**Hand-over after the visit: magnet line, bench machine**

The customer supplies small block magnets. Today an operator magnetizes blanks by hand, turns them over for inspection and lines them up. She wants a bench machine that takes loose blanks, magnetizes them, turns them over and lines them up, so that she only fills trays. We expect to build five a year.

**Workpiece:** nickel-plated NdFeB blank, 10 x 5 x 2 mm, 0.75 g, magnetized through the 2 mm. It needs at least 2.5 T everywhere. Neighbours in the finished row must attract each other. Rate the transfer at 5 g.

**Output:** at least 20 a minute, half an hour between refills, a row of at least 25 waiting for her, and a removable tray for at least 200.

**Place:** a dry indoor bench with 1,100 x 950 mm free, loose leads aside, and a shelf 700 mm above it. The bench takes 75 kg.

**Supplies:** 100 V AC by an earthed plug, at most 200 W; air at 0.5 MPa by an 8 mm hose; water at 2 bar and 25 °C by 6 mm tubes.

**Magnetizer:** the customer's own cabinet stays. It has 10,000 µF at 300 V, recharges in 2.5 s and can reverse its pulse. It connects by two 60 mm² leads, takes a trigger and an enable loop, and reports "charged" and "water flows".

**Stopping:** one button must stop motion and disable the magnetizer. Nothing may jump when air returns.

**Cost:** ¥3 million to build, magnetizer excluded.

**Our side:** we build special machines in a small workshop. Five a year pay for no moulds or press tools, and one fitter assembles and sets the machine.

## Design

**What the blanks and the bench ask**

Twenty a minute leaves 3 s for each magnet, and the magnetizer takes 2.5 s of that to recharge. Half an hour means 600 loose blanks. Handling forces are tiny. The real loads are a pulse of several kiloamperes, a feeder shaking at 100 Hz, and hands leaning on the machine.

**Getting blanks in single file**

1. *Bowl feeder, not a magazine.* 600 blanks stacked flat stand 1,200 mm high, under a shelf at 700, and somebody must stack them. A vibrating bowl takes them loose: 60 cm³ of metal, about 100 cm³ heaped, lies 4 mm deep inside its spiral. The bowl is 200 mm inside.
2. *Sorting by balance.* Outside the bowl the track narrows to a 4 mm shelf. A blank lying along it has its centre 2.5 mm from the rail and stays. One lying across has it at 5 mm and tips into a pan, where a scoop returns it.
3. *Bowl drive.* Three packs of two spring leaves, leaning 15°, join the bowl's carrier to a 10 kg cast-iron counter mass on rubber mounts. At an estimated 10,600 N m/rad between 0.044 and 0.056 kg m², it resonates at √(10,600/0.0246)/2π ≈ 104 Hz, or about 102 Hz with the bowl's lift counted, inside the controller's 60 to 120 Hz. The magnet gives 350 N x tan 15° x 0.062 m = 5.8 N m. Slotted shoes and jack studs set the chute to the fixed track.

**One pulse for each magnet**

4. *Singly, not by the row.* A long coil would magnetize 25 at once, but all the same way, and neighbours would repel. One at a time, the pulse is reversed for each blank.
5. *Two coils with steel poles.* The poles stand 2.6 mm apart, with the blank between them. Each coil has 13 turns of 2 mm copper. An estimated 5.7 kA half-wave of 1 ms every 2.5 s is √(5,700² x 0.0005/2.5) = 81 A rms. At 5.3 mΩ that is 34 W cold and about 45 W hot, so each coil is potted in a water-jacketed brass pot. A 2 mm slit keeps the pot from being a shorted turn.
6. *Laminate deck and stage.* Aluminium plates here would carry eddy currents against the pulse. Phenolic laminate carries none.

**From lane to row in one half turn**

7. *Air, not servos.* Every axis after the bowl has two end positions, and air is on site. Bought cylinders with end switches need no drives or encoders, which serves the cost.
8. *Escapement and shuttle.* A blade pushes one blank out of the queue and holds back the rest. A shuttle carries it 90 mm to the poles, where a pin stops it within 0.5 mm of their axis. On the way back a long slot lets it lag 27 mm. It stops 63 mm from the head, clear of the pot's 52 mm radius.
9. *Swing arm, not lift, slide and wrist.* Those are three actuators for what one half turn does. The stage lane and the row are 210 mm apart, so the arm is 105 mm long and its axis lies halfway. The magnet jumps 0.4 mm to a plug of magnetic 430 stainless in an arm of 304, so no gripper is needed. An acetal pusher strips it off into the table's groove.

| Axis | Needs | Has at 0.5 MPa |
|---|---|---|
| Escapement | pushes one blank; 0.15 kg moves | 39 N |
| Feed | 0.35 kg to 0.3 m/s in 0.05 s: 2 N | 100 N |
| Swing | arm 58 g x 53 mm and 5 g x 105 mm: 0.035 N m; 0.00037 kg m² to 7.85 rad/s in 0.05 s: 0.058 N m more | 0.9 N m |
| Pusher | plug's grip and row friction, under 5 N | 28 N |

The slide and the rotary table have ball bearings. At 450°/s the arm holds ½ x 0.00037 x 7.85² = 0.011 J, and the cushions take 0.039 J.

**Keeping 75 kg and a small bench**

10. *Aluminium base, 10 mm.* It weighs 6.27 dm³ x 2.68 = 17 kg. Steel that thick adds 32 kg and takes the machine to about 95 kg. Steel of 5 mm has only three eighths of the stiffness.
11. *Two levels.* The deck stands on six 105 mm posts, with tubes and leads below it. The electrical cabinet stands behind it on the same base and carries the air set and valves on its face.

**Stopping and restarting**

12. The red button drops a relay that cuts the valves, the feeder and the magnetizer's enable loop. Empty cylinders can't brake at their throttles, so a soft-start valve refills them through a needle.

**Making five a year**

- Posts, spacers, poles, pots and counter mass: turned, then drilled or milled where needed.
- Deck, stage and terminal block: laminate, routed and milled. Terminal cover: polycarbonate, milled from the solid.
- Track, riser, brackets and hub: aluminium, milled from the solid. Table, pusher, tray and sensor holders: acetal, milled; it doesn't hold a magnet.
- Shuttle, arm, guide strips and leaves: laser-cut flat; the shuttle's pin groove is milled.
- Bowl: laser-cut, rolled, spun and turned stainless pieces, TIG welded and polished. Flat blanks and rolled strips need no press tool.
- Cabinet and button box: laser-cut, folded and powder-coated steel.
- Bought: actuators, valves, air set, feeder magnet and controller, PLC, fibre sensors, switches, lamp, mounts, connectors and fasteners.

**Leads and hoses**

- Eight 4 mm tubes run from the manifold under the deck and up through holes. End-switch leads meet in a junction box there.
- Mains and signal leads share a slotted duct. Leads that can be pulled have glands or a cord grip.
- Pulse leads, water, air, trigger and enable end at one service connector; the magnetizer's two reports come in by a signal box. The pulse leads are tied together because they repel each other.
- The terminal studs are live during the pulse, so a screwed cover closes them in. Its openings fit the lugs' sleeves. Under the pulse leads 12.2 mm would stay open, enough for a 12 mm finger; an 11 mm sill on the terminal block leaves 1.2 mm.

**Order of assembly and service**

1. Wind and pot the coils; close the pots.
2. On the loose deck: feed cylinder, posts, lower pot, stage, track, shuttle, upper pot.
3. Add escapement, arm rest, swing, pusher, terminals and lamp pole.
4. On the base: feet, deck posts, wired cabinet, feeder drive with cover.
5. Lower the deck on; fit table, bowl and tray; connect; screw on the terminal cover; set the chute to the track, then the arm gaps and speeds.

For service, the upper pot lifts off once the terminal cover is off and two nuts, its hoses and its earth and terminal leads are undone. It lies aside on the lead that links it to the lower pot, which stays clamped. The bowl comes off with one bolt.

**Check against the brief**

- 20 a minute: to be tested. The strokes at their set speeds add up to 2.1 s; starts, stops and valve delays come on top and must fit in the 0.9 s left. Recharging takes 2.5 s.
- 2.5 T everywhere: to be tested; 2.9 T estimated at the blank's corners.
- Neighbours attract, magnets turned over: met by reversed pulses and the half turn.
- 5 g transfer: to be tested. The plug's grip is estimated at 2.5 N; weight and acceleration ask under 0.2 N.
- Half an hour between refills: met by volume.
- Row of 25: met, about 31 before the full-row switch.
- Tray for 200: met, 2 x 120.
- Bench space: met, 967 x 830 mm with the button box beside the base; 633 mm high over the lamp. That is before the guard, which must keep within 1,100 x 950 mm and under the shelf at 700.
- 75 kg: met by calculation at 63 kg before the guard named below; to be weighed with it.
- 100 V, 200 W: met; feeder 100 W and 24 V supply at most 60 W make 160 W, which leaves 40 W for their losses.
- Air, water and magnetizer connections: met at the service connector and the signal box.
- One stop button: met for cutting power and the magnetizer's enable loop; how fast motion ends is to be tested, since no axis has a brake and an arm caught in mid-swing can sink. No jump on restart: to be tested; the needle needs setting.
- ¥3 million: not costed. Bought actuators, flat sheet and the absence of tooling serve it; parts and hours must be priced before release, guard included.
- One fitter: not shown; the setting time and the weight of the loaded deck, which has to be lowered on, are still to be worked out.

**Weak spots, of which I accept all but the first and third**

- No guard closes the front. The arm's tip pushes with only 7 N, but the feed pushes with 100 N. Both need a risk assessment on site. That need is missed: before release the four air axes must get a guard, interlocked with the red button's circuit, that leaves row, tray and bowl open to the operator. Its panels, its openings for hoses, leads and the shaking chute, its door and its switch have to be worked out; the model below lacks it. The test of how fast motion ends must show whether that guard also has to lock, and its weight comes on top of the 63 kg and the feet's load: where a foot would then pass its 9 kg, another must be added.
- Bobbin and pole are estimated at 92 °C, against 120 °C for the laminate.
- The most loaded foot carries an estimated 8 kg of its 9, with no hand leaning on the machine. Its maker must say what it bears briefly, or another foot goes beside it.
- Shuttle, table and pusher are set on feelers, which costs the fitter time.

design.py (build123d, millimetres) builds the pieces and their assembly, and ends with product, the parts list, where each made piece names the folder of its shop programs. Its other words: bodies: what moves as one, the first standing still; joins: how the copies of a body hold; joints: a tree, each at 0 in the pose drawn; loose: taken away before the rest moves; springs: their two ends; cables: drawn only; order: each copy with the way it comes from, and how far; show: about six seconds of the product at work; prop: only held or worked on; yearly: how many are made in a year; spec: the ratings, loads, sizes and flows of such a product; drives: what moves each axis; tools: tool points with their payload. Part 1 of 4:

FILE: design.py
"""Bench machine that feeds, magnetizes, turns over and lines up small block magnets."""

from math import acos, asin, cos, degrees, radians, sin, tan

from build123d import *


PX, NX, PY, NY, UP, DOWN = (1, 0, 0), (-1, 0, 0), (0, 1, 0), (0, -1, 0), (0, 0, 1), (0, 0, -1)
CUT = Mode.SUBTRACT
STANDING = (Align.CENTER, Align.CENTER, Align.MIN)
PITCH = {3: 0.5, 4: 0.7, 5: 0.8, 6: 1, 8: 1.25, 12: 1.5}  # M12 is the glands' fine thread
CLEARANCE = {3: 3.4, 4: 4.5, 5: 5.5, 6: 6.6, 8: 9}
SINK = {3: 6.8, 4: 9, 5: 11.3, 6: 13.5}  # for ISO 10642 heads
LEAD_IN, EDGE = 0.5, 0.3  # chamfers, broken edges
STAGE_POST_D, SPACER_D = 10, 8
DECK_POST_TAP, STAGE_POST_TAP, BOX_POST_TAP, TIE_NUT_TAP, PEG_TAP = (6, 18), (4, 12), (4, 9), (5, 9), (4, 8)  # size, depth
DOWEL_SEAT, DOWEL_SLIP, DOWEL_DEPTH = 3.97, 4.03, 5  # reamed for 4 mm dowels
PIN_SEAT, PIN_SLIP = 4, 4.1  # drilled for 4 mm grooved pins
WASHER = {4: (4.3, 9, 0.8), 5: (5.3, 10, 1), 6: (6.4, 12, 1.6), 8: (8.4, 16, 1.6)}  # ISO 7089: bore, outside, thickness

# Workpiece
MAGNET_L, MAGNET_W = 10, 5
MAGNET_T = 2
LANE_W, LANE_H = MAGNET_W + 0.4, MAGNET_T + 0.6
BOWL_LANE, CHUTE_LANE, MOUTH_W = LANE_W + 0.4, LANE_W + 0.8, 9  # welded lanes are wider, and each opens into a wider one

# Frame
FOOT_H, BASE_T, POST_D, POST_H, DECK_T, CORNER = 10, 10, 20, 105, 10, 12
BASE_Z = FOOT_H + BASE_T
UNDER_Z = BASE_Z + POST_H
DECK_Z = UNDER_Z + DECK_T
DECK_W, DECK_D, NOTCH_X, NOTCH_Y, REAR_CHAMFER = 660, 580, 453, 203, 45
BASE_W, BASE_D = 840, 570
SHELF_W, SHELF_D = 570, 830  # the base runs on under the cabinet
POSTS = [(20, 20), (DECK_W - 20, 20), (DECK_W - 20, NOTCH_Y - 20), (20, DECK_D - 20), (425, 540), (380, 100)]
FEET = [(x, y) for x in (42, 448, 800) for y in (30, 400)] + [(42, SHELF_D - 35), (448, SHELF_D - 35), (800, 540), (245, 400), (448, 570)]
WATER_HOLE, SPARE_HOLE = (82, 333), (351, 515)
FRONT_SLOT, FEED_HOLE, REAR_HOLE, EARTH_HOLE = (197, 106), (315, 122), (331, 425), (136, 281)  # ways for tubes and leads
POLE, POLE_D, POLE_WALL, POLE_THREAD, POLE_PITCH, POLE_NUT = (103, 533), 18, 4, 36, 1.5, 8
POLE_L, LAMP_SCREW_Z = 420, -12
DUCT, DUCT_L, DUCT_W, DUCT_FLOOR, DUCT_SCREWS = (375, 178), 310, 30, 2, (-130, 130)
JUNCTION, JUNCTION_GRIP, JUNCTION_SCREWS = (270, 490), 14, (-52, 52)
SERVICE, SERVICE_SCREWS, SERVICE_TAP = (40, 705), [(-28, 0), (28, 0)], 8  # screwed from below
SIGNAL, SIGNAL_H, SIGNAL_SCREWS = (816, 200), 18, (-14, 14)
CORD_GRIP, CORD_GRIP_H, CORD_GRIP_TURN, CORD_WAYS = (654, 94), 8, 150, [(0, y, 2.5) for y in (-6, 6)]  # takes a pull on the two signal leads

# Stage: its sizes count from the axis of the magnetizing head, on the stage's top face
HEAD_X, LANE_Y, STAGE_POST_H, STAGE_T = 196, 281, 50, 10
STAGE_Z = DECK_Z + STAGE_POST_H + STAGE_T
STAGE = Vector(HEAD_X, LANE_Y, STAGE_Z)
STAGE_FRONT, STAGE_REAR, STAGE_END = -50, 57, 241
FEED_STROKE, ESCAPE_STROKE, PICK_X = 90, 30, 63
LOAD_LEFT, LOAD_RIGHT = FEED_STROKE - MAGNET_L / 2, FEED_STROKE + MAGNET_L / 2
STAGE_POSTS = [(111, -41), (149, 48), (194, 48), (191, -41)]  # the last one is only a rest
SHUTTLE_T, SHUTTLE_LIFT, SHUTTLE_HALF, SHUTTLE_NOSE, DRIVE_Y, DRIVE_SCREWS = 2, 0.2, 24, 40, -10, (184, 214)
STRIP_T, STRIP_SCREWS = 2.5, [(-42, 39), (42, 39)]
TRACK_END, TRACK_H, TRACK_SCREWS, TRACK_PINS = 207, 5, [(124, 43), (165, 43)], [(104, 43), (180, 42)]
MOUTH_L, MOUTH_H, RECESS, POLE_DIP = 20, 3.8, 2.5, 0.1
EXIT_LEAD = 1.8  # the track's front corner slants, and seats a blank that is that far short of the stop
POLE_PIN_X, POLE_PIN_D, POLE_PIN_L, POLE_PIN_H = -6.2, 1.5, 6, 1  # stops the blank within 0.5 of the poles' axis
PIN_GROOVE_W = 3  # under the shuttle's nose, which passes over that pin
STOP_H, STOP_SCREW, STOP_PIN = 12, (64, 47), (64, 34)
HOLDER_W, HOLDER_FACE = 12, 8
TALL_HOLDER = dict(at=(63, 65), high=34, dip=31, turn=-57)  # looks past the blade at the blank at the stop
LOW_HOLDER = dict(at=(128, 59), high=22, dip=27, turn=-90)  # looks at the queue through a notch in the track
BLADE_T, BLADE_LEFT, BLADE_END, BLADE_SCREWS = 3, 72, 184, [(84, 129), (84, 172)]
BLADE_Z, FINGER_Z, FINGER_PLAY = 3, 0.6, 0.5

# Magnetizing head
POT_D, POT_H, POT_FLOOR, POCKET_D, LID_T, LID_R = 104, 40, 21, 52, 4, 44.5
SEAT_D, LIP_D, LIP_T = 30, 28, 1  # the bobbin's seat in the floor: its wall stands close round the winding, and takes its heat
BAY_ANGLES, BAY_FLOOR, BAY_R = (150, 220), 11, 4.5  # a bay in the floor takes the lower splice
GASKET_D, GASKET_T, RING_T = 80, 1.5, 1.2  # the lid comes down on the ring, and squeezes the gasket by a fifth
SLIT_ANGLE, SLIT_W, POT_EARTH = 168, 2, (180, 18)
JACKET_R, JACKET_W, JACKET_DEPTH, JACKET_END, PORT_Z, PORT_ANGLES = 34, 6, 18, 138, 29, (135, 225)
PORT_FACE_D, PORT_FACE_R = 14, POT_D / 2 - 0.6  # spot face for the fitting's gasket
CORE_D, NOSE_D, POTTING_H = 20, 16, POT_H - 1
BOBBIN_D, BOBBIN_L, BOBBIN_FLANGE, BOBBIN_PILOT, FLANGE_T = 18.9, 34, SEAT_D - 0.1, LIP_D - 0.1, 2
WIRE_D, COIL_R, LAYER_R, COIL_PITCH, LAYER_TURNS, TAIL_BEND, TAIL_R = 2, 10.5, 13, 2.4, 6, 3, 25
COIL_START, COIL_Z, SPLICE_D, SPLICE_L = 195, FLANGE_T + WIRE_D / 2 + 0.05, 8, 8.5
LEADS = [(COIL_START, COIL_Z + COIL_PITCH * LAYER_TURNS), (COIL_START, 32)]
BUSH_D, BUSH_HEAD, BUSH_H, BUSH_L = 10, 12, 8, (POT_D - POCKET_D) / 2
LEAD_D, LEAD_HOLE = 6.5, 6.8  # 14 mm2: strands 4.9 across in 0.8 of FEP, 600 V, 200 C
CORE_NOSE, BUSH_SHANK, BUSH_TAIL, BUSH_GRIP = NOSE_D - 0.1, BUSH_D + 0.08, BUSH_D - 0.1, 16
LID_SCREWS = [(LID_R * cos(radians(a)), LID_R * sin(radians(a))) for a in range(0, 360, 60)]
TIES = [(0, -LID_R), (0, LID_R)]
TIE_BORE, TIE_SLEEVE_L = 7, POT_H - 2  # sleeves keep the tie rods off the pots
LID_BUSH_D, BARE_SCREW = 5.3, 3  # five lid screws stand in insulating bushes; the one beside the earth screw earths the lid, and closes no turn
HEAD_H = POT_H + RING_T + LID_T
TIE_NUT_H = 20
TERMINAL, TERMINAL_W, TERMINAL_L, TERMINAL_H, STUD_SLOT, STUDS = Vector(36, 292, DECK_Z), 39, 156, 20, 8, (-40, 41)
TERMINAL_SCREWS = [(x, y) for x in (-12, 12) for y in (-67, 67)]
HOOD_L, HOOD_H, HOOD_WALL, TAB_W, TAB_T, TAB_SCREWS = 112, 40, 3, 14, 5, [(0, -67), (0, 67)]  # the cover over the studs
PULSE_WAYS, PULSE_WAY_H, COIL_WAYS, COIL_WAY_H = [(-38, -7.5), (20.5, 46)], 36.5, [(-38, -19.5), (14.5, 35.5)], 20  # its openings fit the lugs' sleeves
SILL_T, SILL_H = 5, 11  # on the block; it keeps fingers out under the pulse leads

# Feed cylinder, from the middle of its underside
FEED, FEED_L, FEED_W, FEED_H, COVER_L, CARRIAGE_X = Vector(351, 288, DECK_Z), 202, 70, 37, 17, 45
FEED_SCREWS = [(x * (FEED_L - COVER_L) / 2, y * 24) for x in (-1, 1) for y in (-1, 1)]
FEED_PORTS = [(-(FEED_L - COVER_L) / 2, -FEED_W / 2, z) for z in (11, 25)]
CARRIAGE_SCREWS, DRIVE_FOOT = [(CARRIAGE_X - 15, 2), (CARRIAGE_X + 15, 2)], 8
FEED_SWITCH_X = 70  # beside the piston's magnet at rest; the other end switch lies one stroke further in

# Escapement slide, from the middle of its underside
RISER_H, ESCAPE_L, ESCAPE_SCREWS = 37, 73, [(0, -22), (0, 22)]
RISER_DOWELS, ESCAPE_DOWELS = [(-8, -22), (8, 22)], [(8, -22), (-8, 22)]  # in the deck and in the slide
ESCAPE_SLOT = 5  # the slide is located by a round hole and a slot this long, which takes up the scatter of the dowels' distance
ESCAPE = Vector(292, 431.5, DECK_Z + RISER_H)
ESCAPE_TOP = STAGE_Z + BLADE_Z - ESCAPE.Z
ESCAPE_PORTS = [(21, 24, 27), (21, -29, 20)]
PLATE_T, PLATE_SCREWS, STOP_BOLT = 8, [(-14, 9), (-3, 9)], (-18, 24)

# Table, swing and row pusher
TABLE_X, TABLE_L, TABLE_W, TABLE_T, SPACER_H, GROOVE = 267.5, 345, 142, 10, 15, 1
TABLE_Z, ROW_Y = DECK_Z + SPACER_H + TABLE_T, TABLE_W / 2
TABLE_SCREWS = [(18 + 102 * k, y) for k in range(4) for y in (7, TABLE_W - 7)]
ROW_SENSOR, FLARE_W, FLARE_L, HOLD_L = (317, 78), 8.4, 12, 25
HUB, HUB_T, HUB_POCKET, PILOT_D, HUB_DOWEL = 38, 17, 8, 10, (13, 13)
HUB_SCREWS = [(u, v) for u in (-6.4, 6.4) for v in (-6.4, 6.4)]
ARM_R, ARM_T, ARM_TIP, ARM_SCREWS = (LANE_Y - ROW_Y) / 2, 3, 19, (-13, 13)
ARM_Z = TABLE_Z - GROOVE + 0.4  # the two adjusting screws in the rotary table's front end set this, and 0.2 over the shuttle at the other end
SWING = Vector(250, ROW_Y + ARM_R, ARM_Z + HUB / 2)  # middle of the rotary table's face
PLUG_HOLE, PLUG_D, PLUG_AT = 6, 6.05, (HEAD_X + PICK_X - SWING.X, -ARM_R)
REST, REST_H = (SWING.X + HUB_T / 2, ROW_Y + 14), ARM_Z - ARM_T - 0.2 - DECK_Z
ROTARY_L, ROTARY_H, ROTARY_T, PLATTER_T, ROTARY_SCREWS = 100, 56, 34, 14, (-30, 30)
ROTARY_BACK = -PLATTER_T - ROTARY_T
ROTARY_PORTS, ROTARY_GROOVES = [(-22, -34, ROTARY_H / 2), (-43, 37, ROTARY_H / 2)], (-36, -30)
BRACKET_T, BRACKET_SCREWS = 38, (-15, 15)
BRACKET = Vector(SWING.X + ROTARY_BACK - BRACKET_T / 2, SWING.Y, DECK_Z)
BRACKET_DOWELS = [(0, -40), (0, 40)]
PUSH_STROKE, PUSH_POST_H, PUSH_L, PUSH_W, PUSH_H, PUSH_PLATE = 20, 33, 40, 36, 16, 5
PUSH = Vector(203, ROW_Y, DECK_Z + PUSH_POST_H)
PUSH_SCREWS, PUSH_HEAD_SCREWS = [(-8, -12), (-8, 12)], [(-12, 7), (12, 7)]
PUSH_PORTS = [(x, PUSH_W / 2, 8) for x in (-15, 12)]
PUSH_FACE = PUSH_L / 2 + 0.5 + PUSH_PLATE
TRAY_T, TRAY_CHANNEL, TRAY_LIP, TRAY_DEPTH, PEGS = 12, 32, 8, 3, [(10, 20), (10, TABLE_W - 20)]
TRAY_L, TRAY_CORNER = 220, 8.5  # the channels end a lip short of the far end
TRAY = Vector(TABLE_X + TABLE_L + 0.3, 0, TABLE_Z - GROOVE - 0.5 - TRAY_T)  # half a millimetre downhill from the groove
PEG_H, PEG_D, PEG_PIN = TRAY.Z - DECK_Z, 5, 5
STAND, STAND_T, STAND_W, STAND_FOOT, STAND_TOP, STAND_SCREWS = Vector(792, 90, BASE_Z), 4, 60, 40, 36, [(-24, -18), (-24, 18)]
STAND_BAR = (24, TABLE_W - 8)  # its top reaches under both channels

# Bowl drive, from the underside of its counter mass
# Six leaves give 10,600 N m/rad between 0.044 and 0.056 kg m2: about 102 Hz. The controller holds it at resonance, where the gain is 30.
MOUNT_H, MOUNT_SINK, MOUNT_POCKET = 15, 11, 30
FEEDER = Vector(577, 435, BASE_Z + MOUNT_H)
MASS_D, MASS_RIM, MASS_H, COVER_T, COVER_TOP, COVER_SEAM = 194, 27, 49, 1, 155, 276
COVER_R, COVER_GAP = MASS_D / 2 - COVER_T, 0.3  # the gap in degrees
MASS_SEAT, LEAD_SLOT, LEAD_SLOT_ENDS, LEAD_Z, MASS_EARTH = 2 * COVER_R - 0.1, 14, (46, 78), 36, (52, 176)
STRAP_T, STRAP_FROM, STRAP_TO = 4, COVER_SEAM - 14, COVER_SEAM + 12
COVER_SCREWS, COVER_SCREW_Z, STRAP_Z, LEAD_ANGLE = (282, 42, 162), 43, 143, 200
MOUNT_R, MOUNT_ANGLES = 78, (292, 52, 172)
# Each mount stands on a slotted shoe between two nuts on a stud: they set the chute to the track by 2 up or down and 3 to any side.
SHOE_L, SHOE_W, SHOE_T, SHOE_SLOT, JACK_L, JACK_NUT = 34, 24, 4, 15, 30, 4
SHOE_Z = MOUNT_SINK - MOUNT_H - SHOE_T
PACK_R, PACK_ANGLES, LEAN, LEAF_W, LEAF_L, LEAF_T, LEAF_HOLE, CLAMP_T = 62, (352, 112, 232), 15, 30, 92, 2, 36, 4
LEAF_WAIST, WAIST_L = 18, 48  # the waist lets a leaf bend edgewise: 24 N m a pack, where its clamp holds 60
LEAF_BORE = 6.2  # close on the screws, which take the magnet's pull
LEAF_GAP = 0.5  # a spacer under each clamp keeps the two leaves from rubbing on each other
PACK_FACE = LEAF_T + LEAF_GAP / 2
CARRIER_Z, CARRIER_T, CARRIER_R, CARRIER_DOWEL, ARMATURE_SINK = 144, 19, 54, (64, 5), 7
RELIEF_D, RELIEF = 90, 0.5  # the bowl bears outside this: the bolt's 12 kN hold 108 N m there, and the full stroke asks 72
PACK_HALF = (CARRIER_Z - MASS_H) / 2
BLOCK_L, BLOCK_H, BLOCK_SCREWS, LEAF_SCREWS = 36, 22, [(-9.5, 22), (9.5, 22)], (-6.5, 6.5)
BLOCK_Y = (PACK_FACE - PACK_HALF * sin(radians(LEAN))) / cos(radians(LEAN))
ARMATURE_T, AIR_GAP, SHIM_T, MAGNET_FOOT, MAGNET_SCREWS = 12, 0.8, 1, (66, 44), [(-22, 0), (22, 0)]  # the shim is chosen to give the gap

# Bowl, from the middle of its underside
BOWL = FEEDER + (0, 0, CARRIER_Z + CARRIER_T)
BOWL_R, WALL_T, BOTTOM_T, RIM_Z, BOSS_D, BOSS_H = 100, 2, 3, 62, 20, 32
WALL_R, WALL_SEAM, BOSS_RECESS = BOWL_R + WALL_T, 240, (14, 9)
BOSS_FOOT, BOSS_RIM = 98, 5  # under the cone; it carries the bolt's force out to the carrier's rim
CONE_R, CONE_FLAT, CONE_RISE, CONE_T, CONE_HOLE = 89, 16, 10, 1.5, BOSS_D + 0.2
SPIRAL_W, SPIRAL_T, SPIRAL_PITCH, SPIRAL_TURNS, SPIRAL_START = 10, 2, 16, 37 / 16, 300
SPIRAL_R = BOWL_R - SPIRAL_W / 2 - 0.05
LEDGE_Z, LEDGE_T, LEDGE_R, RAIL_T, KEEPER_T = 38, 2, 136, 2.5, 1.5
RUN_R = BOWL.Y - LANE_Y - ESCAPE_STROKE  # the lane round the bowl is tangent to the track
EXIT, RETURN, RETURN_H, REJECT, SHELF = (150, 215), (292, 322), 7, (-6, 24), 4
DEFLECTOR_CENTRE, DEFLECTOR_R, DEFLECTOR_T, DEFLECTOR_H = (-6, 31), 102, 1.5, 8
DEFLECTOR_FROM, DEFLECTOR_STEP, DEFLECTOR_TO = 151, 205, 230  # about its own centre; it steps up onto the spiral's end
SCOOP_FROM, SCOOP_TO, SCOOP_T = 332, 296, 6
BAND_R, BAND_T, BAND_FROM, BAND_TURN, BAND_RUN, BAND_TO, BAND_SCREWS, BAND_SCREW_Z = WALL_R + 5.1, 1.5, 352, 255, 38, 140, (260, 335), 52
BAND_CENTRE = (BAND_RUN * sin(radians(BAND_TURN)), -BAND_RUN * cos(radians(BAND_TURN)))
PAN_Z, PAN_T, PAN_R, PAN_WALL, PAN_FROM, PAN_TO, PAN_H, PAN_SLOPE = 7, 2, 146, 1.5, -72, 138, 29.5, 0.065
RAIL_SCREW_R, RUN_OUT, CLAMP_H = 131.5, 72, 8
FRAME_FROM, FRAME_TO, FRAME_Z, FRAME_H, FRAME_BAR, FRAME_T = 71, 93, 36, 34, 8, 3
CHUTE = BOWL + (-RUN_OUT, -RUN_R, LEDGE_Z)
CHUTE_L, CHUTE_ANGLE, CHUTE_R, CHUTE_FLAT, CHUTE_FRONT, CHUTE_REAR, CHUTE_SCREW_Y = 101, 35, 40, 14.5, -7, 17, 11
CHUTE_DROP = CHUTE.Z - STAGE_Z - 1.1  # the rubber mounts sink 0.5 of that step
KEEL_T, KEEL_SKEW, KEEL_H, KEEL_ROOT, KEEL_TIP, KEEL_END = 3, 6, 13, 17, 5, -72  # its depth under the chute, at the wall and at its end

# Cabinet, from its lower front left corner
CABINET, CABINET_W, CABINET_D, CABINET_H, CABINET_T, END_FLANGE = Vector(82, 650, BASE_Z), 472, 168, 288, 1.5, 16
CABINET_SCREWS = [(x, y) for x in (35, CABINET_W - 35) for y in (25, CABINET_D - 25)]
DOOR_SCREWS = [(x, CABINET_H / 2 + z) for x in (10, CABINET_W - 10) for z in (-124, 0, 124)]
RAIL_Z, RAIL_FROM, RAIL_SCREWS, EARTH = 100, 34, (109, 220, CABINET_W - 23), (23, 84)
CONTROLS = [(60 + 40 * k, 220) for k in range(3)]  # main switch, and the feeder's stroke and frequency, in the left end
ENTRIES, GLANDS = [(90 + 35 * k, 30) for k in range(7)], {0: 12, 2: 16, 5: 12}  # the leads that can be pulled have glands
GROMMETS = [at for k, at in enumerate(ENTRIES) if k not in GLANDS]
AIR_SET, AIR_PITCH, NIPPLE_L = CABINET + (176, -37, 212), 54, 10  # its bowls come off downward, behind the deck
AIR_SCREWS = [(x * AIR_PITCH / 2, z) for x in (-1, 1) for z in (-34, 34)]
MANIFOLD, MANIFOLD_H, MANIFOLD_SCREWS, VALVES = CABINET + (388, 0, 96), 112, [(-18, 24), (18, 102)], 5
OUTLETS = [(-24.5 + 7 * k, -14) for k in range(8)]
BOARD, BOARD_L, BOARD_W, BOARD_T, STANDOFF_H = (300, 130), 80, 60, 1.6, 10
VALVE_PLUGS, OUTPUT_PLUG, SUPPLY_PLUG = [(10 * k - 20, 22) for k in range(VALVES)], (1.25, -22), (-22, -22)
BOARD_HOLES = [(x * (BOARD_L / 2 - 5), y * (BOARD_W / 2 - 5)) for x in (-1, 1) for y in (-1, 1)]

BOX, BOX_W, BOX_L, BOX_H, BOX_T, BOX_BEND = Vector(-89, 176, 3), 76, 200, 67, 1.2, 2
BUTTONS, BUTTON_HOLE, BOX_POSTS = (-54, -4, 46), 22.3, (-88, 88)
BOX_GLAND, BOX_EARTH, BOX_PLUG = (18, 24), (22, 9), (-6, 30)


# Features that the pieces share


def seat(at, out=UP, x=None):
    """The place at a point whose z points along out."""
    return Plane(origin=at, x_dir=x, z_dir=out).location


def polar(r, angle, z=0):
    return Vector(r * cos(radians(angle)), r * sin(radians(angle)), z)


def level(points, z, origin=(0, 0, 0)):
    return [Vector(x, y, z) + origin for x, y in points]


def block(x0, x1, y0, y1, z0, z1, mode=Mode.ADD):
    with Locations(((x0 + x1) / 2, (y0 + y1) / 2, (z0 + z1) / 2)):
        Box(x1 - x0, y1 - y0, z1 - z0, mode=mode)


def pegs(points, way, d, length, mode=Mode.ADD):
    with Locations(*[seat(p, way) for p in points]):
        Cylinder(d / 2, length, align=STANDING, mode=mode)


def hexagon(at, way, flats, length, mode=Mode.ADD):
    with BuildSketch(Plane(origin=at, z_dir=way), mode=Mode.PRIVATE) as s:
        RegularPolygon(flats / 2, 6, major_radius=False)
    extrude(s.sketch, length, dir=way, mode=mode)


def drilled(points, way, d, depth):
    pegs(points, way, d, depth, CUT)


def tapped(points, way, d, depth):
    """Blind threads; the core hole runs three pitches further."""
    drilled(points, way, d, depth)
    drilled(points, way, round(d - PITCH[d] + 0.01, 1), depth + 3 * PITCH[d])


def countersunk(points, way, size, depth):
    drilled(points, way, CLEARANCE[size], depth)
    with Locations(*[seat(p, way) for p in points]):
        Cone(SINK[size] / 2, 1, SINK[size] / 2 - 1, align=STANDING, mode=CUT)


def radial(r, angles, z, d, depth, how=drilled):
    for angle in angles:
        how([polar(r, angle, z)], polar(-1, angle), d, depth)


def turned(*profile):
    """Revolves (radius, z) points about z."""
    with BuildSketch(Plane.XZ, mode=Mode.PRIVATE) as s:
        Polygon(*profile, align=None)
    revolve(s.sketch, Axis.Z)


def sector(start, end, reach=400):
    """A fan, counter-clockwise from start to end, that trims a sketch."""
    return Polygon((0, 0), *[polar(reach, start + (end - start) * k / 8) for k in range(9)], align=None, mode=Mode.PRIVATE)


def arc_wall(r, t, start, end, z0, z1, mode=Mode.ADD):
    with BuildSketch(Plane(origin=(0, 0, 0), x_dir=polar(1, start), z_dir=polar(1, start - 90)), mode=Mode.PRIVATE) as s:
        Polygon((r, z0), (r + t, z0), (r + t, z1), (r, z1), align=None)
    revolve(s.sketch, Axis.Z, end - start, mode=mode)


def folded(plane, points, t, radius, width):
    """Sheet whose middle follows the points, extruded to both sides of the plane."""
    with BuildSketch(plane, mode=Mode.PRIVATE) as s:
        with BuildLine():
            FilletPolyline(*points, radius=radius + t / 2)
        trace(line_width=t)
    extrude(s.sketch, width / 2, both=True)


def brushed(edges, radius):
    """Sheet that is too limp for tumbler and vise has its edges brushed round by hand; radius 0 gives it as the laser leaves it."""
    if radius:
        fillet(edges, radius)


def funnel(at, length, wide):
    """The corners of a mouth that narrows to the lane along x."""
    (x, y), way = at, 1 if length > 0 else -1
    return [(x, y - way * wide / 2), (x + length, y - way * LANE_W / 2), (x + length, y + way * LANE_W / 2), (x, y + way * wide / 2)]


def corners(sketch, *points):
    return [sketch.vertices().sort_by_distance((*p, 0))[0] for p in points]


# Frame

STAGE_AT = (HEAD_X, LANE_Y, 0)
UNDER_SCREWS = {  # screws that pass through the deck, by size
    3: level(TABLE_SCREWS, 0, (TABLE_X, 0, 0)),
    4: level(STAGE_POSTS, 0, STAGE_AT) + level(ESCAPE_SCREWS, -ESCAPE.Z, ESCAPE) + level(PUSH_SCREWS, -PUSH.Z, PUSH) + level(PEGS, -TRAY.Z, TRAY) + level([REST], 0),
    5: level(FEED_SCREWS, -FEED.Z, FEED) + level(TIES, 0, STAGE_AT),
    6: [Vector(BRACKET.X, BRACKET.Y + y, 0) for y in BRACKET_SCREWS],
}
DUCT_HOLES = [(DUCT[0] + x, DUCT[1]) for x in DUCT_SCREWS]
JUNCTION_HOLES = [(JUNCTION[0] + x, JUNCTION[1]) for x in JUNCTION_SCREWS]
SERVICE_HOLES = [(SERVICE[0] + x, SERVICE[1] + y) for x, y in SERVICE_SCREWS]
SIGNAL_HOLES = [(SIGNAL[0] + x, SIGNAL[1]) for x in SIGNAL_SCREWS]
MOUNTS = [polar(MOUNT_R, a) for a in MOUNT_ANGLES]
JACKS = [tuple(FEEDER + polar(MOUNT_R + SHOE_L, a))[:2] for a in MOUNT_ANGLES]
DECK_DOWELS = level(BRACKET_DOWELS, -BRACKET.Z, BRACKET) + level(RISER_DOWELS, -ESCAPE.Z, ESCAPE)


def make_base_plate():
    with BuildPart() as p:
        with BuildSketch() as s:
            Polygon((0, 0), (BASE_W, 0), (BASE_W, BASE_D), (SHELF_W, BASE_D), (SHELF_W, SHELF_D), (0, SHELF_D), align=None)
            chamfer(corners(s, (0, 0), (BASE_W, 0), (BASE_W, BASE_D), (SHELF_W, SHELF_D), (0, SHELF_D)), CORNER)
            fillet(corners(s, (SHELF_W, BASE_D)), 10)
        extrude(amount=BASE_T)
        countersunk(level(POSTS, 0), UP, 6, BASE_T)
        countersunk(level(CABINET_SCREWS, -CABINET.Z, CABINET) + level(SERVICE_HOLES, 0), UP, 5, BASE_T)
        drilled(level(FEET + SIGNAL_HOLES + [CORD_GRIP], 0), UP, 4, BASE_T)
        drilled(level(STAND_SCREWS, -STAND.Z, STAND), UP, 5, BASE_T)
        drilled(level(JACKS, 0), UP, 8, BASE_T)
    return p.part


def make_post(d, high, size, depth):
    with BuildPart() as p:
        Cylinder(d / 2, high, align=STANDING)
        chamfer(p.edges().filter_by(GeomType.CIRCLE), LEAD_IN)
        tapped([(0, 0, 0)], UP, size, depth)
        tapped([(0, 0, high)], DOWN, size, depth)
    return p.part


def make_spacer(d, high, size):
    with BuildPart() as p:
        Cylinder(d / 2, high, align=STANDING)
        chamfer(p.edges().filter_by(GeomType.CIRCLE), EDGE)
        drilled([(0, 0, 0)], UP, CLEARANCE[size], high)
    return p.part


def make_deck_post():
    return make_post(POST_D, POST_H, *DECK_POST_TAP)


def make_deck():
    with BuildPart() as p:
        with BuildSketch() as s:
            Polygon((0, 0), (DECK_W, 0), (DECK_W, NOTCH_Y), (NOTCH_X, NOTCH_Y), (NOTCH_X, DECK_D), (0, DECK_D), align=None)
            chamfer(corners(s, (0, 0), (DECK_W, 0), (DECK_W, NOTCH_Y), (0, DECK_D)), CORNER - 2)
            chamfer(corners(s, (NOTCH_X, DECK_D)), REAR_CHAMFER)
            fillet(corners(s, (NOTCH_X, NOTCH_Y)), 4.5)
            with Locations(FRONT_SLOT):
                SlotOverall(56, 26, mode=CUT)
        extrude(amount=DECK_T)
        countersunk(level(POSTS, DECK_T), DOWN, 6, DECK_T)
        for size, points in UNDER_SCREWS.items():
            drilled(points, UP, CLEARANCE[size], DECK_T)
        for hole, d in ((WATER_HOLE, 50), (FEED_HOLE, 22), (REAR_HOLE, 28), (SPARE_HOLE, 8), (EARTH_HOLE, 8), (POLE, POLE_D + 0.5),
            ((TABLE_X + ROW_SENSOR[0], ROW_SENSOR[1]), 8)):
            drilled([hole], UP, d, DECK_T)
        drilled(level(TERMINAL_SCREWS, -TERMINAL.Z, TERMINAL), UP, 4, DECK_T)
        drilled(DECK_DOWELS, UP, DOWEL_SLIP, DECK_T)
        for d, depth in ((3, 6.8), (2.5, 7.6)):  # blind M3, with a short run-out
            drilled(level(DUCT_HOLES + JUNCTION_HOLES, 0), UP, d, depth)
    return p.part


def make_pole():
    with BuildPart() as p:
        Cylinder(POLE_D / 2, POLE_L, align=STANDING)  # M18 x 1.5 at its foot
        chamfer(p.edges().filter_by(GeomType.CIRCLE), 1)
        drilled([(0, 0, 0)], UP, POLE_D - 2 * POLE_WALL, POLE_L)
    return p.part


# Stage


def make_stage_post():
    return make_post(STAGE_POST_D, STAGE_POST_H, *STAGE_POST_TAP)


def make_stage():  # faced to thickness from below; its edges are broken, so that the magnet slides off the pole
    with BuildPart() as p:
        with BuildSketch() as s:
            left, front_end, slot = -POT_D / 2, STAGE_END - 6, 5
            Polygon((left, STAGE_FRONT), (front_end, STAGE_FRONT), (front_end, DRIVE_Y), (STAGE_END, DRIVE_Y), (STAGE_END, STAGE_REAR), (140, STAGE_REAR),
                    (140, 73), (54, 73), (54, STAGE_REAR), (left, STAGE_REAR), align=None)
            fillet(corners(s, (140, STAGE_REAR), (54, STAGE_REAR)), 4.5)
            with Locations((180, DRIVE_Y)):
                SlotOverall(204, 2 * slot, mode=CUT)  # for the drive block
        extrude(amount=-STAGE_T)
        with BuildSketch():
            with Locations((TRACK_END + 30, ESCAPE_STROKE + (CHUTE_FRONT + CHUTE_REAR) / 2)):
                RectangleRounded(60, CHUTE_REAR - CHUTE_FRONT + 10, 4.5)  # the chute swings free in this recess
        extrude(amount=-RECESS, mode=CUT)
        countersunk(level(STAGE_POSTS[:3], 0), DOWN, 4, STAGE_T)
        drilled([(0, 0, 0)], DOWN, NOSE_D + 0.5, STAGE_T)
        drilled([(225, -41, 0)], DOWN, 8, STAGE_T)
        drilled(level(TIES, 0), DOWN, 5, STAGE_T)  # the tie rods are locked in these threads, and hold the lower pot while the upper is off
        drilled(level([TALL_HOLDER["at"], LOW_HOLDER["at"]], 0), DOWN, CLEARANCE[3], STAGE_T)
        drilled(level([(x, s * y) for x, y in STRIP_SCREWS for s in (-1, 1)] + TRACK_SCREWS + [STOP_SCREW], 0), DOWN, 3, STAGE_T)
        drilled([(PICK_X, 0, 0)], DOWN, 3, STAGE_T)  # a steel set screw brakes and keeps the magnet here with 0.3 N
        drilled(level(TRACK_PINS + [STOP_PIN], 0), DOWN, PIN_SEAT, STAGE_T)
    return p.part


def make_strip(edge):
    with BuildPart() as p:
        block(-POT_D / 2, POT_D / 2, SHUTTLE_HALF + 0.3, edge, 0, STRIP_T)
        fillet(p.edges().filter_by(Axis.Z), 1)
        drilled(level(STRIP_SCREWS, 0), UP, CLEARANCE[3], STRIP_T)
        drilled(level(TIES[1:], 0), UP, CLEARANCE[6], STRIP_T)  # clear of the rod
    return p.part


def make_front_strip():
    return make_strip(-STAGE_FRONT)


def make_rear_strip():
    return make_strip(53)


def make_shuttle():  # lined up between the strips on feelers, in the play of its screws
    half, left, right, end = LANE_W / 2, LOAD_LEFT - FINGER_PLAY, LOAD_RIGHT + FINGER_PLAY, PICK_X - MAGNET_L / 2
    with BuildPart() as p:
        block(SHUTTLE_NOSE, 230, -SHUTTLE_HALF, SHUTTLE_HALF, 0, SHUTTLE_T)
        fillet(p.edges().filter_by(Axis.Z), 1)
        block(TRACK_END - 3, 230, SHUTTLE_HALF - 2.5, SHUTTLE_HALF, 0, SHUTTLE_T, CUT)  # clears the chute
        with BuildSketch():  # the way in from the track, and the slot whose length lets the magnet lag on the way back; each corner leads in
            Polygon((end, -half), (right, -half), (right, SHUTTLE_HALF - 3), (right + EXIT_LEAD, SHUTTLE_HALF), (75, SHUTTLE_HALF), (75, 13.5), (63, 13.5), (63, 7.5),
                    (left - 2, 7.5), (left, 5.5), (left, half + 1), (left - 4, half), (end, half), align=None)
        extrude(amount=SHUTTLE_T, mode=CUT)
        block(LOAD_RIGHT, 110, -1.5, 1.5, 0, SHUTTLE_T, CUT)  # lets chips out
        block(118, 140, 12, 17.5, 0, SHUTTLE_T, CUT)
        block(117, 140, DRIVE_Y - 2.75, DRIVE_Y + 2.75, 0, SHUTTLE_T, CUT)
        block(SHUTTLE_NOSE, end, -PIN_GROOVE_W / 2, PIN_GROOVE_W / 2, 0, POLE_PIN_H, CUT)
        drilled([(x, DRIVE_Y, 0) for x in DRIVE_SCREWS], UP, CLEARANCE[3], SHUTTLE_T)
    return p.part


def make_drive_block():  # stands on the carriage
    y, top = LANE_Y + DRIVE_Y - FEED.Y, STAGE_Z + SHUTTLE_LIFT - FEED.Z - FEED_H
    with BuildPart() as p:
        block(-24, 24, y - 4.5, 10, 0, DRIVE_FOOT)
        block(-24, 24, y - 4.5, y + 4.5, 0, top)
        fillet(p.edges().filter_by(Axis.Z).group_by(Axis.Y)[0] + p.edges().filter_by(Axis.Z).group_by(Axis.Y)[-1], 2)
        drilled(level(CARRIAGE_SCREWS, 0, (-CARRIAGE_X, 0, 0)), UP, CLEARANCE[4], DRIVE_FOOT)
        tapped([(HEAD_X + x - FEED.X - CARRIAGE_X, y, top) for x in DRIVE_SCREWS], DOWN, 3, 8)
    return p.part


def make_track():
    left, front, lane = LOAD_RIGHT + 0.3, SHUTTLE_HALF + 0.3, ESCAPE_STROKE - LANE_W / 2
    with BuildPart() as p:
        block(left, TRACK_END, front, 51, 0, TRACK_H)
        block(0, TRACK_END, lane, lane + LANE_W, 0, LANE_H, CUT)
        with BuildSketch():
            Polygon((left, front + EDGE), (left + EXIT_LEAD, lane), (left, lane), align=None)
        extrude(amount=LANE_H, mode=CUT)
        for high, radius in ((LANE_H, 0), (MOUTH_H, 2.1)):  # the mouth takes up the chute's swing of 0.75 to either side
            with BuildSketch() as s:
                Polygon(*funnel((TRACK_END, ESCAPE_STROKE), -MOUTH_L, MOUTH_W), align=None)
                if radius:
                    fillet(s.vertices().group_by(Axis.X)[0], radius)
            extrude(amount=high, mode=CUT)
        with BuildSketch(Plane.XY.offset(LANE_H - 0.2)):
            with Locations((LOW_HOLDER["at"][0], ESCAPE_STROKE + 4)):
                SlotOverall(8, 4, rotation=90)  # notch for the fibre's beam
        extrude(amount=TRACK_H, mode=CUT)
        with BuildSketch():
            with Locations((151, ESCAPE_STROKE + 0.5)):
                SlotOverall(100, 3.5)  # the queue is seen and freed through this slot
        extrude(amount=TRACK_H, mode=CUT)
        countersunk(level(TRACK_SCREWS, TRACK_H), DOWN, 3, TRACK_H)
        drilled(level(TRACK_PINS, 0), UP, PIN_SLIP, TRACK_H)
    return p.part


def make_stop_block():
    with BuildPart() as p:
        block(57, BLADE_LEFT - 1, 26, STAGE_REAR - 1, 0, STOP_H)
        with BuildSketch() as s:
            Polygon((57, 26), (LOAD_LEFT, 26), (LOAD_LEFT, 35), (BLADE_LEFT - 1, 35), (BLADE_LEFT - 1, 45), (57, 45), align=None)
            fillet(corners(s, (BLADE_LEFT - 1, 35)), 3.5)
        extrude(amount=MAGNET_T)  # the queue stops against this nose
        drilled(level([STOP_SCREW], 0), UP, CLEARANCE[3], STOP_H)
        drilled(level([STOP_SCREW], STOP_H), DOWN, 6.5, 3.2)
        drilled(level([STOP_PIN], 0), UP, PIN_SLIP, 7)
    return p.part


def holder_eye(high, dip, **_):
    """The middle of a holder's slanted face, and the way that its fibre looks."""
    a = radians(dip)
    return Vector(-HOLDER_W / 2 + HOLDER_FACE / 2 * sin(a), 0, high - HOLDER_FACE / 2 * cos(a)), Vector(cos(a), 0, -sin(a))


def make_holder(high, dip, **_):
    half, a = HOLDER_W / 2, radians(dip)
    with BuildPart() as p:
        with BuildSketch(Plane.XZ):
            Polygon((-half, 0), (half, 0), (half, high), (-half + HOLDER_FACE * sin(a), high), (-half, high - HOLDER_FACE * cos(a)), align=None)
        extrude(amount=half, both=True)
        eye, look = holder_eye(high, dip)
        drilled([eye], look, 3, 16)
        tapped([(0, 0, 0)], UP, 3, 7)
    return p.part


def make_tall_holder():
    return make_holder(**TALL_HOLDER)


def make_low_holder():
    return make_holder(**LOW_HOLDER)


def make_blade():
    tip, left, right = ESCAPE_STROKE + LANE_W / 2 + 0.3, LOAD_LEFT + FINGER_PLAY, LOAD_RIGHT - FINGER_PLAY  # the stop screw sets the tip behind the lane
    with BuildPart() as p:
        with BuildSketch(Plane.XY.offset(BLADE_Z)) as s:
            Polygon((left, tip), (right, tip), (right, BLADE_END), (BLADE_LEFT, BLADE_END), (BLADE_LEFT, 47), (left, 47), align=None)
            fillet(corners(s, (left, 47)), 2.2)
        extrude(amount=BLADE_T)
        block(left, right, tip, tip + ESCAPE_STROKE + 15, FINGER_Z, BLADE_Z)  # the finger: it pushes one blank and holds back the rest
        countersunk(level(BLADE_SCREWS, BLADE_Z + BLADE_T), DOWN, 3, BLADE_T)
    return p.part


def make_riser():
    with BuildPart() as p:
        Box(28, 62, RISER_H, align=STANDING)
        fillet(p.edges().filter_by(Axis.Z), 2)
        drilled(level(ESCAPE_SCREWS, 0), UP, CLEARANCE[4], RISER_H)
        drilled(level(RISER_DOWELS, 0), UP, DOWEL_SEAT, DOWEL_DEPTH)
        drilled(level(ESCAPE_DOWELS, RISER_H), DOWN, DOWEL_SEAT, DOWEL_DEPTH)
    return p.part


def make_stop_plate():
    with BuildPart() as p:
        block(-45, 2, 0, PLATE_T, 4, 31)
        fillet(p.edges().filter_by(Axis.Y), 1)
        drilled([(x, 0, z) for x, z in PLATE_SCREWS], PY, CLEARANCE[3], PLATE_T)
        drilled([(STOP_BOLT[0], 0, STOP_BOLT[1])], PY, 5, PLATE_T)
    return p.part


# Magnetizing head


def splice_bay(mode):
    with BuildSketch(Plane.XY.offset(BAY_FLOOR), mode=Mode.PRIVATE) as s:
        Circle(POCKET_D / 2)
        add(sector(*BAY_ANGLES), mode=Mode.INTERSECT)
        fillet(s.vertices().sort_by_distance((0, 0, 0))[1:], BAY_R)
        Circle(SEAT_D / 2, mode=CUT)
    extrude(s.sketch, POT_FLOOR - BAY_FLOOR, dir=UP, mode=mode)


def make_coil_pot():
    r, c = POT_D / 2, LEAD_IN
    with BuildPart() as p:
        turned((LIP_D / 2, 0), (r - c, 0), (r, c), (r, POT_H - c), (r - c, POT_H), (POCKET_D / 2 + c, POT_H), (POCKET_D / 2, POT_H - c), (POCKET_D / 2, POT_FLOOR),
            (SEAT_D / 2, POT_FLOOR), (SEAT_D / 2, LIP_T), (LIP_D / 2, LIP_T))
        splice_bay(CUT)
        arc_wall(JACKET_R - JACKET_W / 2, JACKET_W, -JACKET_END, JACKET_END, POT_H - JACKET_DEPTH, POT_H, CUT)  # water jacket
        drilled([polar(JACKET_R, a, POT_H) for a in (-JACKET_END, JACKET_END)], DOWN, JACKET_W, JACKET_DEPTH)
        tapped(level(LID_SCREWS, POT_H), DOWN, 4, 9)
        drilled(level(TIES, 0), UP, TIE_BORE - 1, POT_H)
        drilled(level(TIES, POT_H), DOWN, TIE_BORE, TIE_SLEEVE_L)
        radial(r, PORT_ANGLES, PORT_Z, PORT_FACE_D, r - PORT_FACE_R)
        radial(PORT_FACE_R, PORT_ANGLES, PORT_Z, 5, 6)
        radial(r, PORT_ANGLES, PORT_Z, 4.2, r - JACKET_R)
        for angle, z in LEADS:
            radial(r, [angle], z, BUSH_D, r - POCKET_D / 2 + 2)
        radial(r, POT_EARTH[:1], POT_EARTH[1], 4, 9, tapped)
        with Locations(Rot(0, 0, SLIT_ANGLE)):
            block(0, r, -SLIT_W / 2, SLIT_W / 2, 0, POT_H, CUT)  # a closed ring would short the pulse
    return p.part


def make_pot_lid():
    with BuildPart() as p:
        Cylinder(POT_D / 2, LID_T, align=STANDING)
        chamfer(p.edges().filter_by(GeomType.CIRCLE), LEAD_IN)
        drilled(level(LID_SCREWS, 0), UP, LID_BUSH_D + 0.2, LID_T)
        drilled(level(TIES, 0), UP, CLEARANCE[5], LID_T)
    return p.part


def make_gasket():  # as cut; no screw passes it
    with BuildPart() as p:
        Cylinder(GASKET_D / 2, GASKET_T, align=STANDING)
        drilled([(0, 0, 0)], UP, POCKET_D + 2, GASKET_T)
    return p.part


def make_lid_ring():  # centres the gasket, and keeps the lid from bridging the slit
    with BuildPart() as p:
        Cylinder(POT_D / 2 - 0.3, RING_T, align=STANDING)
        drilled([(0, 0, 0)], UP, GASKET_D + 0.5, RING_T)
        drilled(level(LID_SCREWS, 0), UP, CLEARANCE[4], RING_T)
        drilled(level(TIES, 0), UP, CLEARANCE[5], RING_T)
    return p.part


def make_core(beyond, pin=False):  # hangs in the bobbin by its head, and touches no brass
    nose, r, c = CORE_NOSE / 2, CORE_D / 2, LEAD_IN
    with BuildPart() as p:
        turned((0, -beyond), (nose - c, -beyond), (nose, c - beyond), (nose, BOBBIN_L), (r, BOBBIN_L), (r, POTTING_H - c), (r - c, POTTING_H), (0, POTTING_H))
        if pin:
            drilled([(POLE_PIN_X, 0, -beyond)], UP, POLE_PIN_D + 0.05, POLE_PIN_L - POLE_PIN_H)
    return p.part


def make_upper_core():
    return make_core(0)


def make_lower_core():
    return make_core(STAGE_T - POLE_DIP, pin=True)  # reaches up through the stage, to just under its face


def make_bobbin():
    bore, r, flange, pilot, c = NOSE_D / 2, BOBBIN_D / 2, BOBBIN_FLANGE / 2, BOBBIN_PILOT / 2, EDGE
    with BuildPart() as p:
        turned((bore, 0), (pilot - c, 0), (pilot, c), (pilot, LIP_T), (flange, LIP_T), (flange, FLANGE_T), (r, FLANGE_T), (r, BOBBIN_L - c), (r - c, BOBBIN_L),
            (bore + c, BOBBIN_L), (bore, BOBBIN_L - c))
    return p.part


TAIL_SKEWS = [degrees(asin(TAIL_BEND / (r + TAIL_BEND))) for r in (COIL_R, LAYER_R)]  # between a radial tail and its end of the winding
WINDING = [  # radius, degrees, rise: an open turn down, the inner layer, the cross-over, the outer layer
    (COIL_R, 360 - TAIL_SKEWS[0], COIL_Z + COIL_PITCH * (LAYER_TURNS - 0.5) - LEADS[1][1]),
    (COIL_R, 360 * (LAYER_TURNS - 0.5), -COIL_PITCH * (LAYER_TURNS - 0.5)),
    ((COIL_R + LAYER_R) / 2, 180, 0),
    (LAYER_R, 360 * LAYER_TURNS - TAIL_SKEWS[1], COIL_PITCH * LAYER_TURNS),
]


def make_coil():  # 13 turns of enamelled wire in two layers; both tails point at their bushes
    with BuildLine() as path:
        at, way = polar(COIL_R, TAIL_SKEWS[0], LEADS[1][1]), TAIL_SKEWS[0]
        start = at
        for r, turn, rise in WINDING:
            centre = at - polar(r, way)
            to = centre + polar(r, way + turn, rise)
            if rise:
                helix = Helix(360 * abs(rise) / turn, abs(rise), r, lefthand=rise < 0, mode=Mode.PRIVATE)
                add(seat(centre, (0, 0, rise), polar(1, way)) * helix)
            else:
                ThreePointArc(at, centre + polar(r, way + turn / 2), to)
            at, way = to, way + turn
        for end, r, skew in zip((start, at), (COIL_R, LAYER_R), TAIL_SKEWS):
            root = Vector((r + TAIL_BEND) * cos(radians(skew)), 0, end.Z)
            TangentArc(root, end, tangent=NX)
            Line(root, (TAIL_R, 0, end.Z))
    with BuildPart() as p:
        for edge in path.edges():
            heading = edge % 0
            with BuildSketch(Plane(origin=edge @ 0, x_dir=UP, z_dir=(heading.X, heading.Y, 0))):
                Circle(WIRE_D / 2)
            sweep(path=edge, is_frenet=True)
    return p.part


def make_lead_bush():  # tight under its head
    r, tail, head, c = BUSH_SHANK / 2, BUSH_TAIL / 2, BUSH_HEAD / 2, LEAD_IN
    with BuildPart() as p:
        turned((0, -BUSH_L), (tail - c, -BUSH_L), (tail, c - BUSH_L), (tail, -BUSH_GRIP - 1), (r, -BUSH_GRIP), (r, 0),
            (head, 0), (head, BUSH_H - c), (head - c, BUSH_H), (0, BUSH_H))
        drilled([(0, 0, -BUSH_L)], UP, LEAD_HOLE, BUSH_L + BUSH_H)
    return p.part


def make_tie_nut():
    with BuildPart() as p:
        Cylinder(SPACER_D / 2, TIE_NUT_H, align=STANDING)
        chamfer(p.edges().filter_by(GeomType.CIRCLE), EDGE)
        tapped([(0, 0, 0)], UP, *TIE_NUT_TAP)
        drilled([(0, -SPACER_D / 2, 16)], PY, 2.5, SPACER_D)  # for a tommy bar
    return p.part


def make_pot_spacer():
    return make_spacer(STAGE_POST_D, STAGE_POST_H - HEAD_H, 5)


def make_terminal_block():
    with BuildPart() as p:
        Box(TERMINAL_W, TERMINAL_L, TERMINAL_H, align=STANDING)
        block(-TERMINAL_W / 2, SILL_T - TERMINAL_W / 2, PULSE_WAYS[0][0] + 0.3, PULSE_WAYS[1][1] - 0.3, TERMINAL_H, TERMINAL_H + SILL_H)
        Box(13, TERMINAL_L, STUD_SLOT, align=STANDING, mode=CUT)
        drilled([(0, y, 0) for y in STUDS], UP, 22, STUD_SLOT + WASHER[8][2])  # for the studs' heads
        drilled([(0, y, 0) for y in STUDS], UP, 8.5, TERMINAL_H)
        countersunk(level(TERMINAL_SCREWS, TERMINAL_H), DOWN, 4, TERMINAL_H)
        tapped(level(TAB_SCREWS, TERMINAL_H), DOWN, 4, 8)
    return p.part


def make_terminal_cover():  # drops over the studs and their lugs; all its openings are milled from below
    side, inside = TERMINAL_W / 2, TERMINAL_W / 2 - HOOD_WALL
    with BuildPart() as p:
        block(-side, side, -HOOD_L / 2, HOOD_L / 2, 0, HOOD_H)
        chamfer(p.edges().group_by(Axis.Z)[-1], 1)
        block(-TAB_W / 2, TAB_W / 2, -TERMINAL_L / 2, TERMINAL_L / 2, 0, TAB_T)
        with BuildSketch():
            RectangleRounded(2 * inside, HOOD_L - 2 * HOOD_WALL, 5)
        extrude(amount=HOOD_H - HOOD_WALL, mode=CUT)
        block(-side - 1, 1 - inside, PULSE_WAYS[0][0], PULSE_WAYS[1][1], 0, SILL_H + 0.3, CUT)  # room for the block's sill
        for start, end in PULSE_WAYS:
            block(-side - 1, 1 - inside, start, end, 0, PULSE_WAY_H, CUT)
        for start, end in COIL_WAYS:
            block(inside - 1, side + 1, start, end, 0, COIL_WAY_H, CUT)
        drilled(level(TAB_SCREWS, 0), UP, CLEARANCE[4], TAB_T)
    return p.part


# Swing, pusher, table and tray


def make_swing_bracket():
    axis = SWING.Z - DECK_Z
    with BuildPart() as p:
        Box(BRACKET_T, ROTARY_L, axis + ROTARY_H / 2, align=STANDING)
        drilled([(-BRACKET_T / 2, y, axis) for y in ROTARY_SCREWS], PX, CLEARANCE[5], BRACKET_T)
        tapped([(0, y, 0) for y in BRACKET_SCREWS], UP, 6, 18)
        drilled(level(BRACKET_DOWELS, 0), UP, DOWEL_SEAT, DOWEL_DEPTH)
    return p.part


def make_hub():
    with BuildPart() as p:
        block(0, HUB_T, -HUB / 2, HUB / 2, -HUB / 2, HUB / 2)
        chamfer(p.edges().filter_by(Axis.X), 1)
        drilled([(HUB_T, 0, 0)], NX, 28, HUB_POCKET)
        drilled([(0, 0, 0)], PX, PILOT_D, HUB_T)
        drilled([(0, *s) for s in HUB_SCREWS], PX, CLEARANCE[4], HUB_T)
        drilled([(0, *HUB_DOWEL)], PX, DOWEL_SLIP, 7)
        tapped([(HUB_T / 2, y, -HUB / 2) for y in ARM_SCREWS], UP, 3, 6)
    return p.part


def make_arm():  # not magnetic, so that it lets go of the magnet
    with BuildPart() as p:
        block(0, HUB_T, -ARM_R - ARM_TIP, HUB / 2, 0, ARM_T)
        fillet(p.edges().filter_by(Axis.Z), 1)
        countersunk([(HUB_T / 2, y, 0) for y in ARM_SCREWS], UP, 3, ARM_T)
        drilled(level([PLUG_AT], 0), UP, PLUG_HOLE, ARM_T)
    return p.part


def make_arm_plug():  # magnetic stainless: the fresh magnet jumps to it and clings with 2.5 N
    with BuildPart() as p:
        Cylinder(PLUG_D / 2, ARM_T, align=STANDING)
        chamfer(p.edges().filter_by(GeomType.CIRCLE), EDGE)
    return p.part


def make_arm_rest():  # catches a hand that leans on the arm
    with BuildPart() as p:
        Cylinder(STAGE_POST_D / 2, REST_H, align=STANDING)
        chamfer(p.edges().filter_by(GeomType.CIRCLE), LEAD_IN)
        tapped([(0, 0, 0)], UP, *PEG_TAP)
    return p.part


def make_pusher_post():
    return make_spacer(SPACER_D, PUSH_POST_H, 4)

def make_pusher():
    keel, low, half, nose = ARM_Z + 0.5 - PUSH.Z, TABLE_Z + 1.5 - PUSH.Z, PUSH_W / 2, SWING.X - 0.5 - PUSH.X - PUSH_FACE
    with BuildPart() as p:
        with BuildSketch(Plane.YZ):  # the keel follows the magnet into the groove
            Polygon((-half, low), (-7, low), (-2, keel), (2, keel), (7, low), (half, low), (half, 13), (-half, 13), align=None)
        extrude(amount=nose)
        block(15, nose, -half, -7, low, 13, CUT)
        drilled([(0, *s) for s in PUSH_HEAD_SCREWS], PX, CLEARANCE[3], nose)
        drilled([(7.5, *s) for s in PUSH_HEAD_SCREWS], PX, 6.5, nose)
    return p.part


def make_table_spacer():
    return make_spacer(SPACER_D, SPACER_H, 3)


def make_table():  # set 0.5 off the dowelled arm on feelers, in the play of its screws, as the pusher is
    with BuildPart() as p:
        block(0, TABLE_L, 0, TABLE_W, -TABLE_T, 0)
        block(0, TABLE_L, ROW_Y - LANE_W / 2, ROW_Y + LANE_W / 2, -GROOVE, 0, CUT)
        with BuildSketch():
            Polygon(*funnel((0, ROW_Y), FLARE_L, FLARE_W), align=None)
        extrude(amount=-GROOVE, mode=CUT)
        countersunk(level(TABLE_SCREWS, 0), DOWN, 3, TABLE_T)
        drilled(level([ROW_SENSOR], 0), DOWN, 3, TABLE_T)  # a magnetic switch beside the groove tells that the row is full
        tapped([(0, ROW_Y, -TABLE_T / 2)], PX, 5, HOLD_L + 2)  # a steel set screw holds the row's last magnets down with 1 N each
    return p.part


def make_tray():
    with BuildPart() as p:
        block(0, TRAY_L, 0, TABLE_W, 0, TRAY_T)
        with BuildSketch(Plane.XY.offset(TRAY_T)):
            with Locations(*[(0, y + TRAY_CHANNEL / 2) for y in (TRAY_LIP, TABLE_W - TRAY_LIP - TRAY_CHANNEL)]):
                RectangleRounded(2 * (TRAY_L - TRAY_LIP), TRAY_CHANNEL, TRAY_CORNER)
        extrude(amount=-TRAY_DEPTH, mode=CUT)
        drilled(level(PEGS, 0), UP, PEG_D + 0.2, PEG_PIN + 1)
    return p.part


def make_tray_peg():
    r, pin, top, c = STAGE_POST_D / 2, PEG_D / 2, PEG_H + PEG_PIN, LEAD_IN
    with BuildPart() as p:
        turned((0, 0), (r - c, 0), (r, c), (r, PEG_H), (pin, PEG_H), (pin, top - 1), (pin - 1, top), (0, top))
        tapped([(0, 0, 0)], UP, *PEG_TAP)
    return p.part


def make_tray_stand():
    t, top = STAND_T, TRAY.Z - BASE_Z
    with BuildPart() as p:
        folded(Plane.XZ, [(-STAND_FOOT, t / 2), (0, t / 2), (0, top - t / 2), (STAND_TOP, top - t / 2)], t, t, STAND_W)
        with BuildSketch(Plane.XY.offset(top)):
            with Locations((STAND_TOP - STAND_BAR[0] / 2, ROW_Y - STAND.Y)):
                RectangleRounded(*STAND_BAR, 3)
        extrude(amount=-t)
        drilled(level(STAND_SCREWS, 0), UP, CLEARANCE[5], t)
    return p.part


# Bowl drive

PACKS = [Rot(0, 0, a) * Pos(PACK_R, 0, MASS_H + PACK_HALF) for a in PACK_ANGLES]  # middles of the spring packs
PACK_ENDS = [pack * Rot(turn, 0, 0) for turn in (0, 180) for pack in PACKS]  # three lower ends, three upper ends
BLOCKS = [end * Pos(0, BLOCK_Y, -PACK_HALF) for end in PACK_ENDS]
BLOCK_HOLES = [[(place * Pos(*s)).position for place in half for s in BLOCK_SCREWS] for half in (BLOCKS[:3], BLOCKS[3:])]
LEANING = Rot(-LEAN, 0, 0)
BOWL_DOWELS = [(Rot(0, 0, a) * Pos(*CARRIER_DOWEL)).position for a in PACK_ANGLES[:2]]


def make_counter_mass():
    r, step, c = MASS_D / 2, MASS_SEAT / 2, 1
    with BuildPart() as p:
        turned((0, 0), (r - c, 0), (r, c), (r, MASS_RIM), (step, MASS_RIM), (step, MASS_H - c), (step - c, MASS_H), (0, MASS_H))
        with BuildSketch(Plane.XY.offset(MASS_H)):
            SlotCenterPoint(polar(sum(LEAD_SLOT_ENDS) / 2, LEAD_ANGLE), polar(LEAD_SLOT_ENDS[1], LEAD_ANGLE), LEAD_SLOT)  # way out for the coil's lead
        extrude(amount=MASS_RIM - MASS_H, mode=CUT)
        radial(MASS_SEAT / 2, [LEAD_ANGLE], LEAD_Z, 12, 9, tapped)  # for its gland
        tapped([polar(*MASS_EARTH, MASS_H)], DOWN, 4, 9)
        drilled(MOUNTS + level(MAGNET_SCREWS, 0), UP, CLEARANCE[6], MASS_H)
        drilled(MOUNTS, UP, MOUNT_POCKET, MOUNT_SINK)
        tapped(BLOCK_HOLES[0], DOWN, 5, 10)
        radial(COVER_R, COVER_SCREWS, COVER_SCREW_Z, 4, 8, tapped)
    return p.part


def make_mount_shoe():
    with BuildPart() as p:
        with BuildSketch():
            SlotCenterPoint((SHOE_L / 2 + 1, 0), (0, 0), SHOE_W)
            Circle(3, mode=CUT)
            with Locations((SHOE_L, 0)):
                SlotOverall(SHOE_SLOT, CLEARANCE[8], mode=CUT)
        extrude(amount=SHOE_T)
    return p.part


def make_magnet_shim():
    with BuildPart() as p:
        with BuildSketch():
            RectangleRounded(*MAGNET_FOOT, 2)
        extrude(amount=SHIM_T)
        drilled(level(MAGNET_SCREWS, 0), UP, CLEARANCE[6], SHIM_T)
    return p.part


def make_spring_block():
    with BuildPart() as p:
        with BuildSketch(Plane.YZ):
            Polygon((0, 0), (BLOCK_L, 0), (BLOCK_L, BLOCK_H), (BLOCK_H * tan(radians(LEAN)), BLOCK_H), align=None)
        extrude(amount=LEAF_W / 2, both=True)
        drilled(level(BLOCK_SCREWS, 0), UP, CLEARANCE[5], BLOCK_H)
        bolts = [(LEANING * Pos(x, PACK_FACE, -LEAF_HOLE)).position - (0, BLOCK_Y, -PACK_HALF) for x in LEAF_SCREWS]
        tapped(bolts, (0, cos(radians(LEAN)), -sin(radians(LEAN))), 6, 10)
    return p.part


def make_leaf_spring():
    depth = (LEAF_W - LEAF_WAIST) / 2
    r = WAIST_L ** 2 / (8 * depth) + depth / 2
    with BuildPart() as p:
        with BuildSketch():
            RectangleRounded(LEAF_W, LEAF_L, 2)
            with Locations(*[(x, y) for x in LEAF_SCREWS for y in (-LEAF_HOLE, LEAF_HOLE)]):
                Circle(LEAF_BORE / 2, mode=CUT)
            with GridLocations(LEAF_WAIST + 2 * r, 1, 2, 1):
                Circle(r, mode=CUT)
        extrude(amount=LEAF_T)
    return p.part
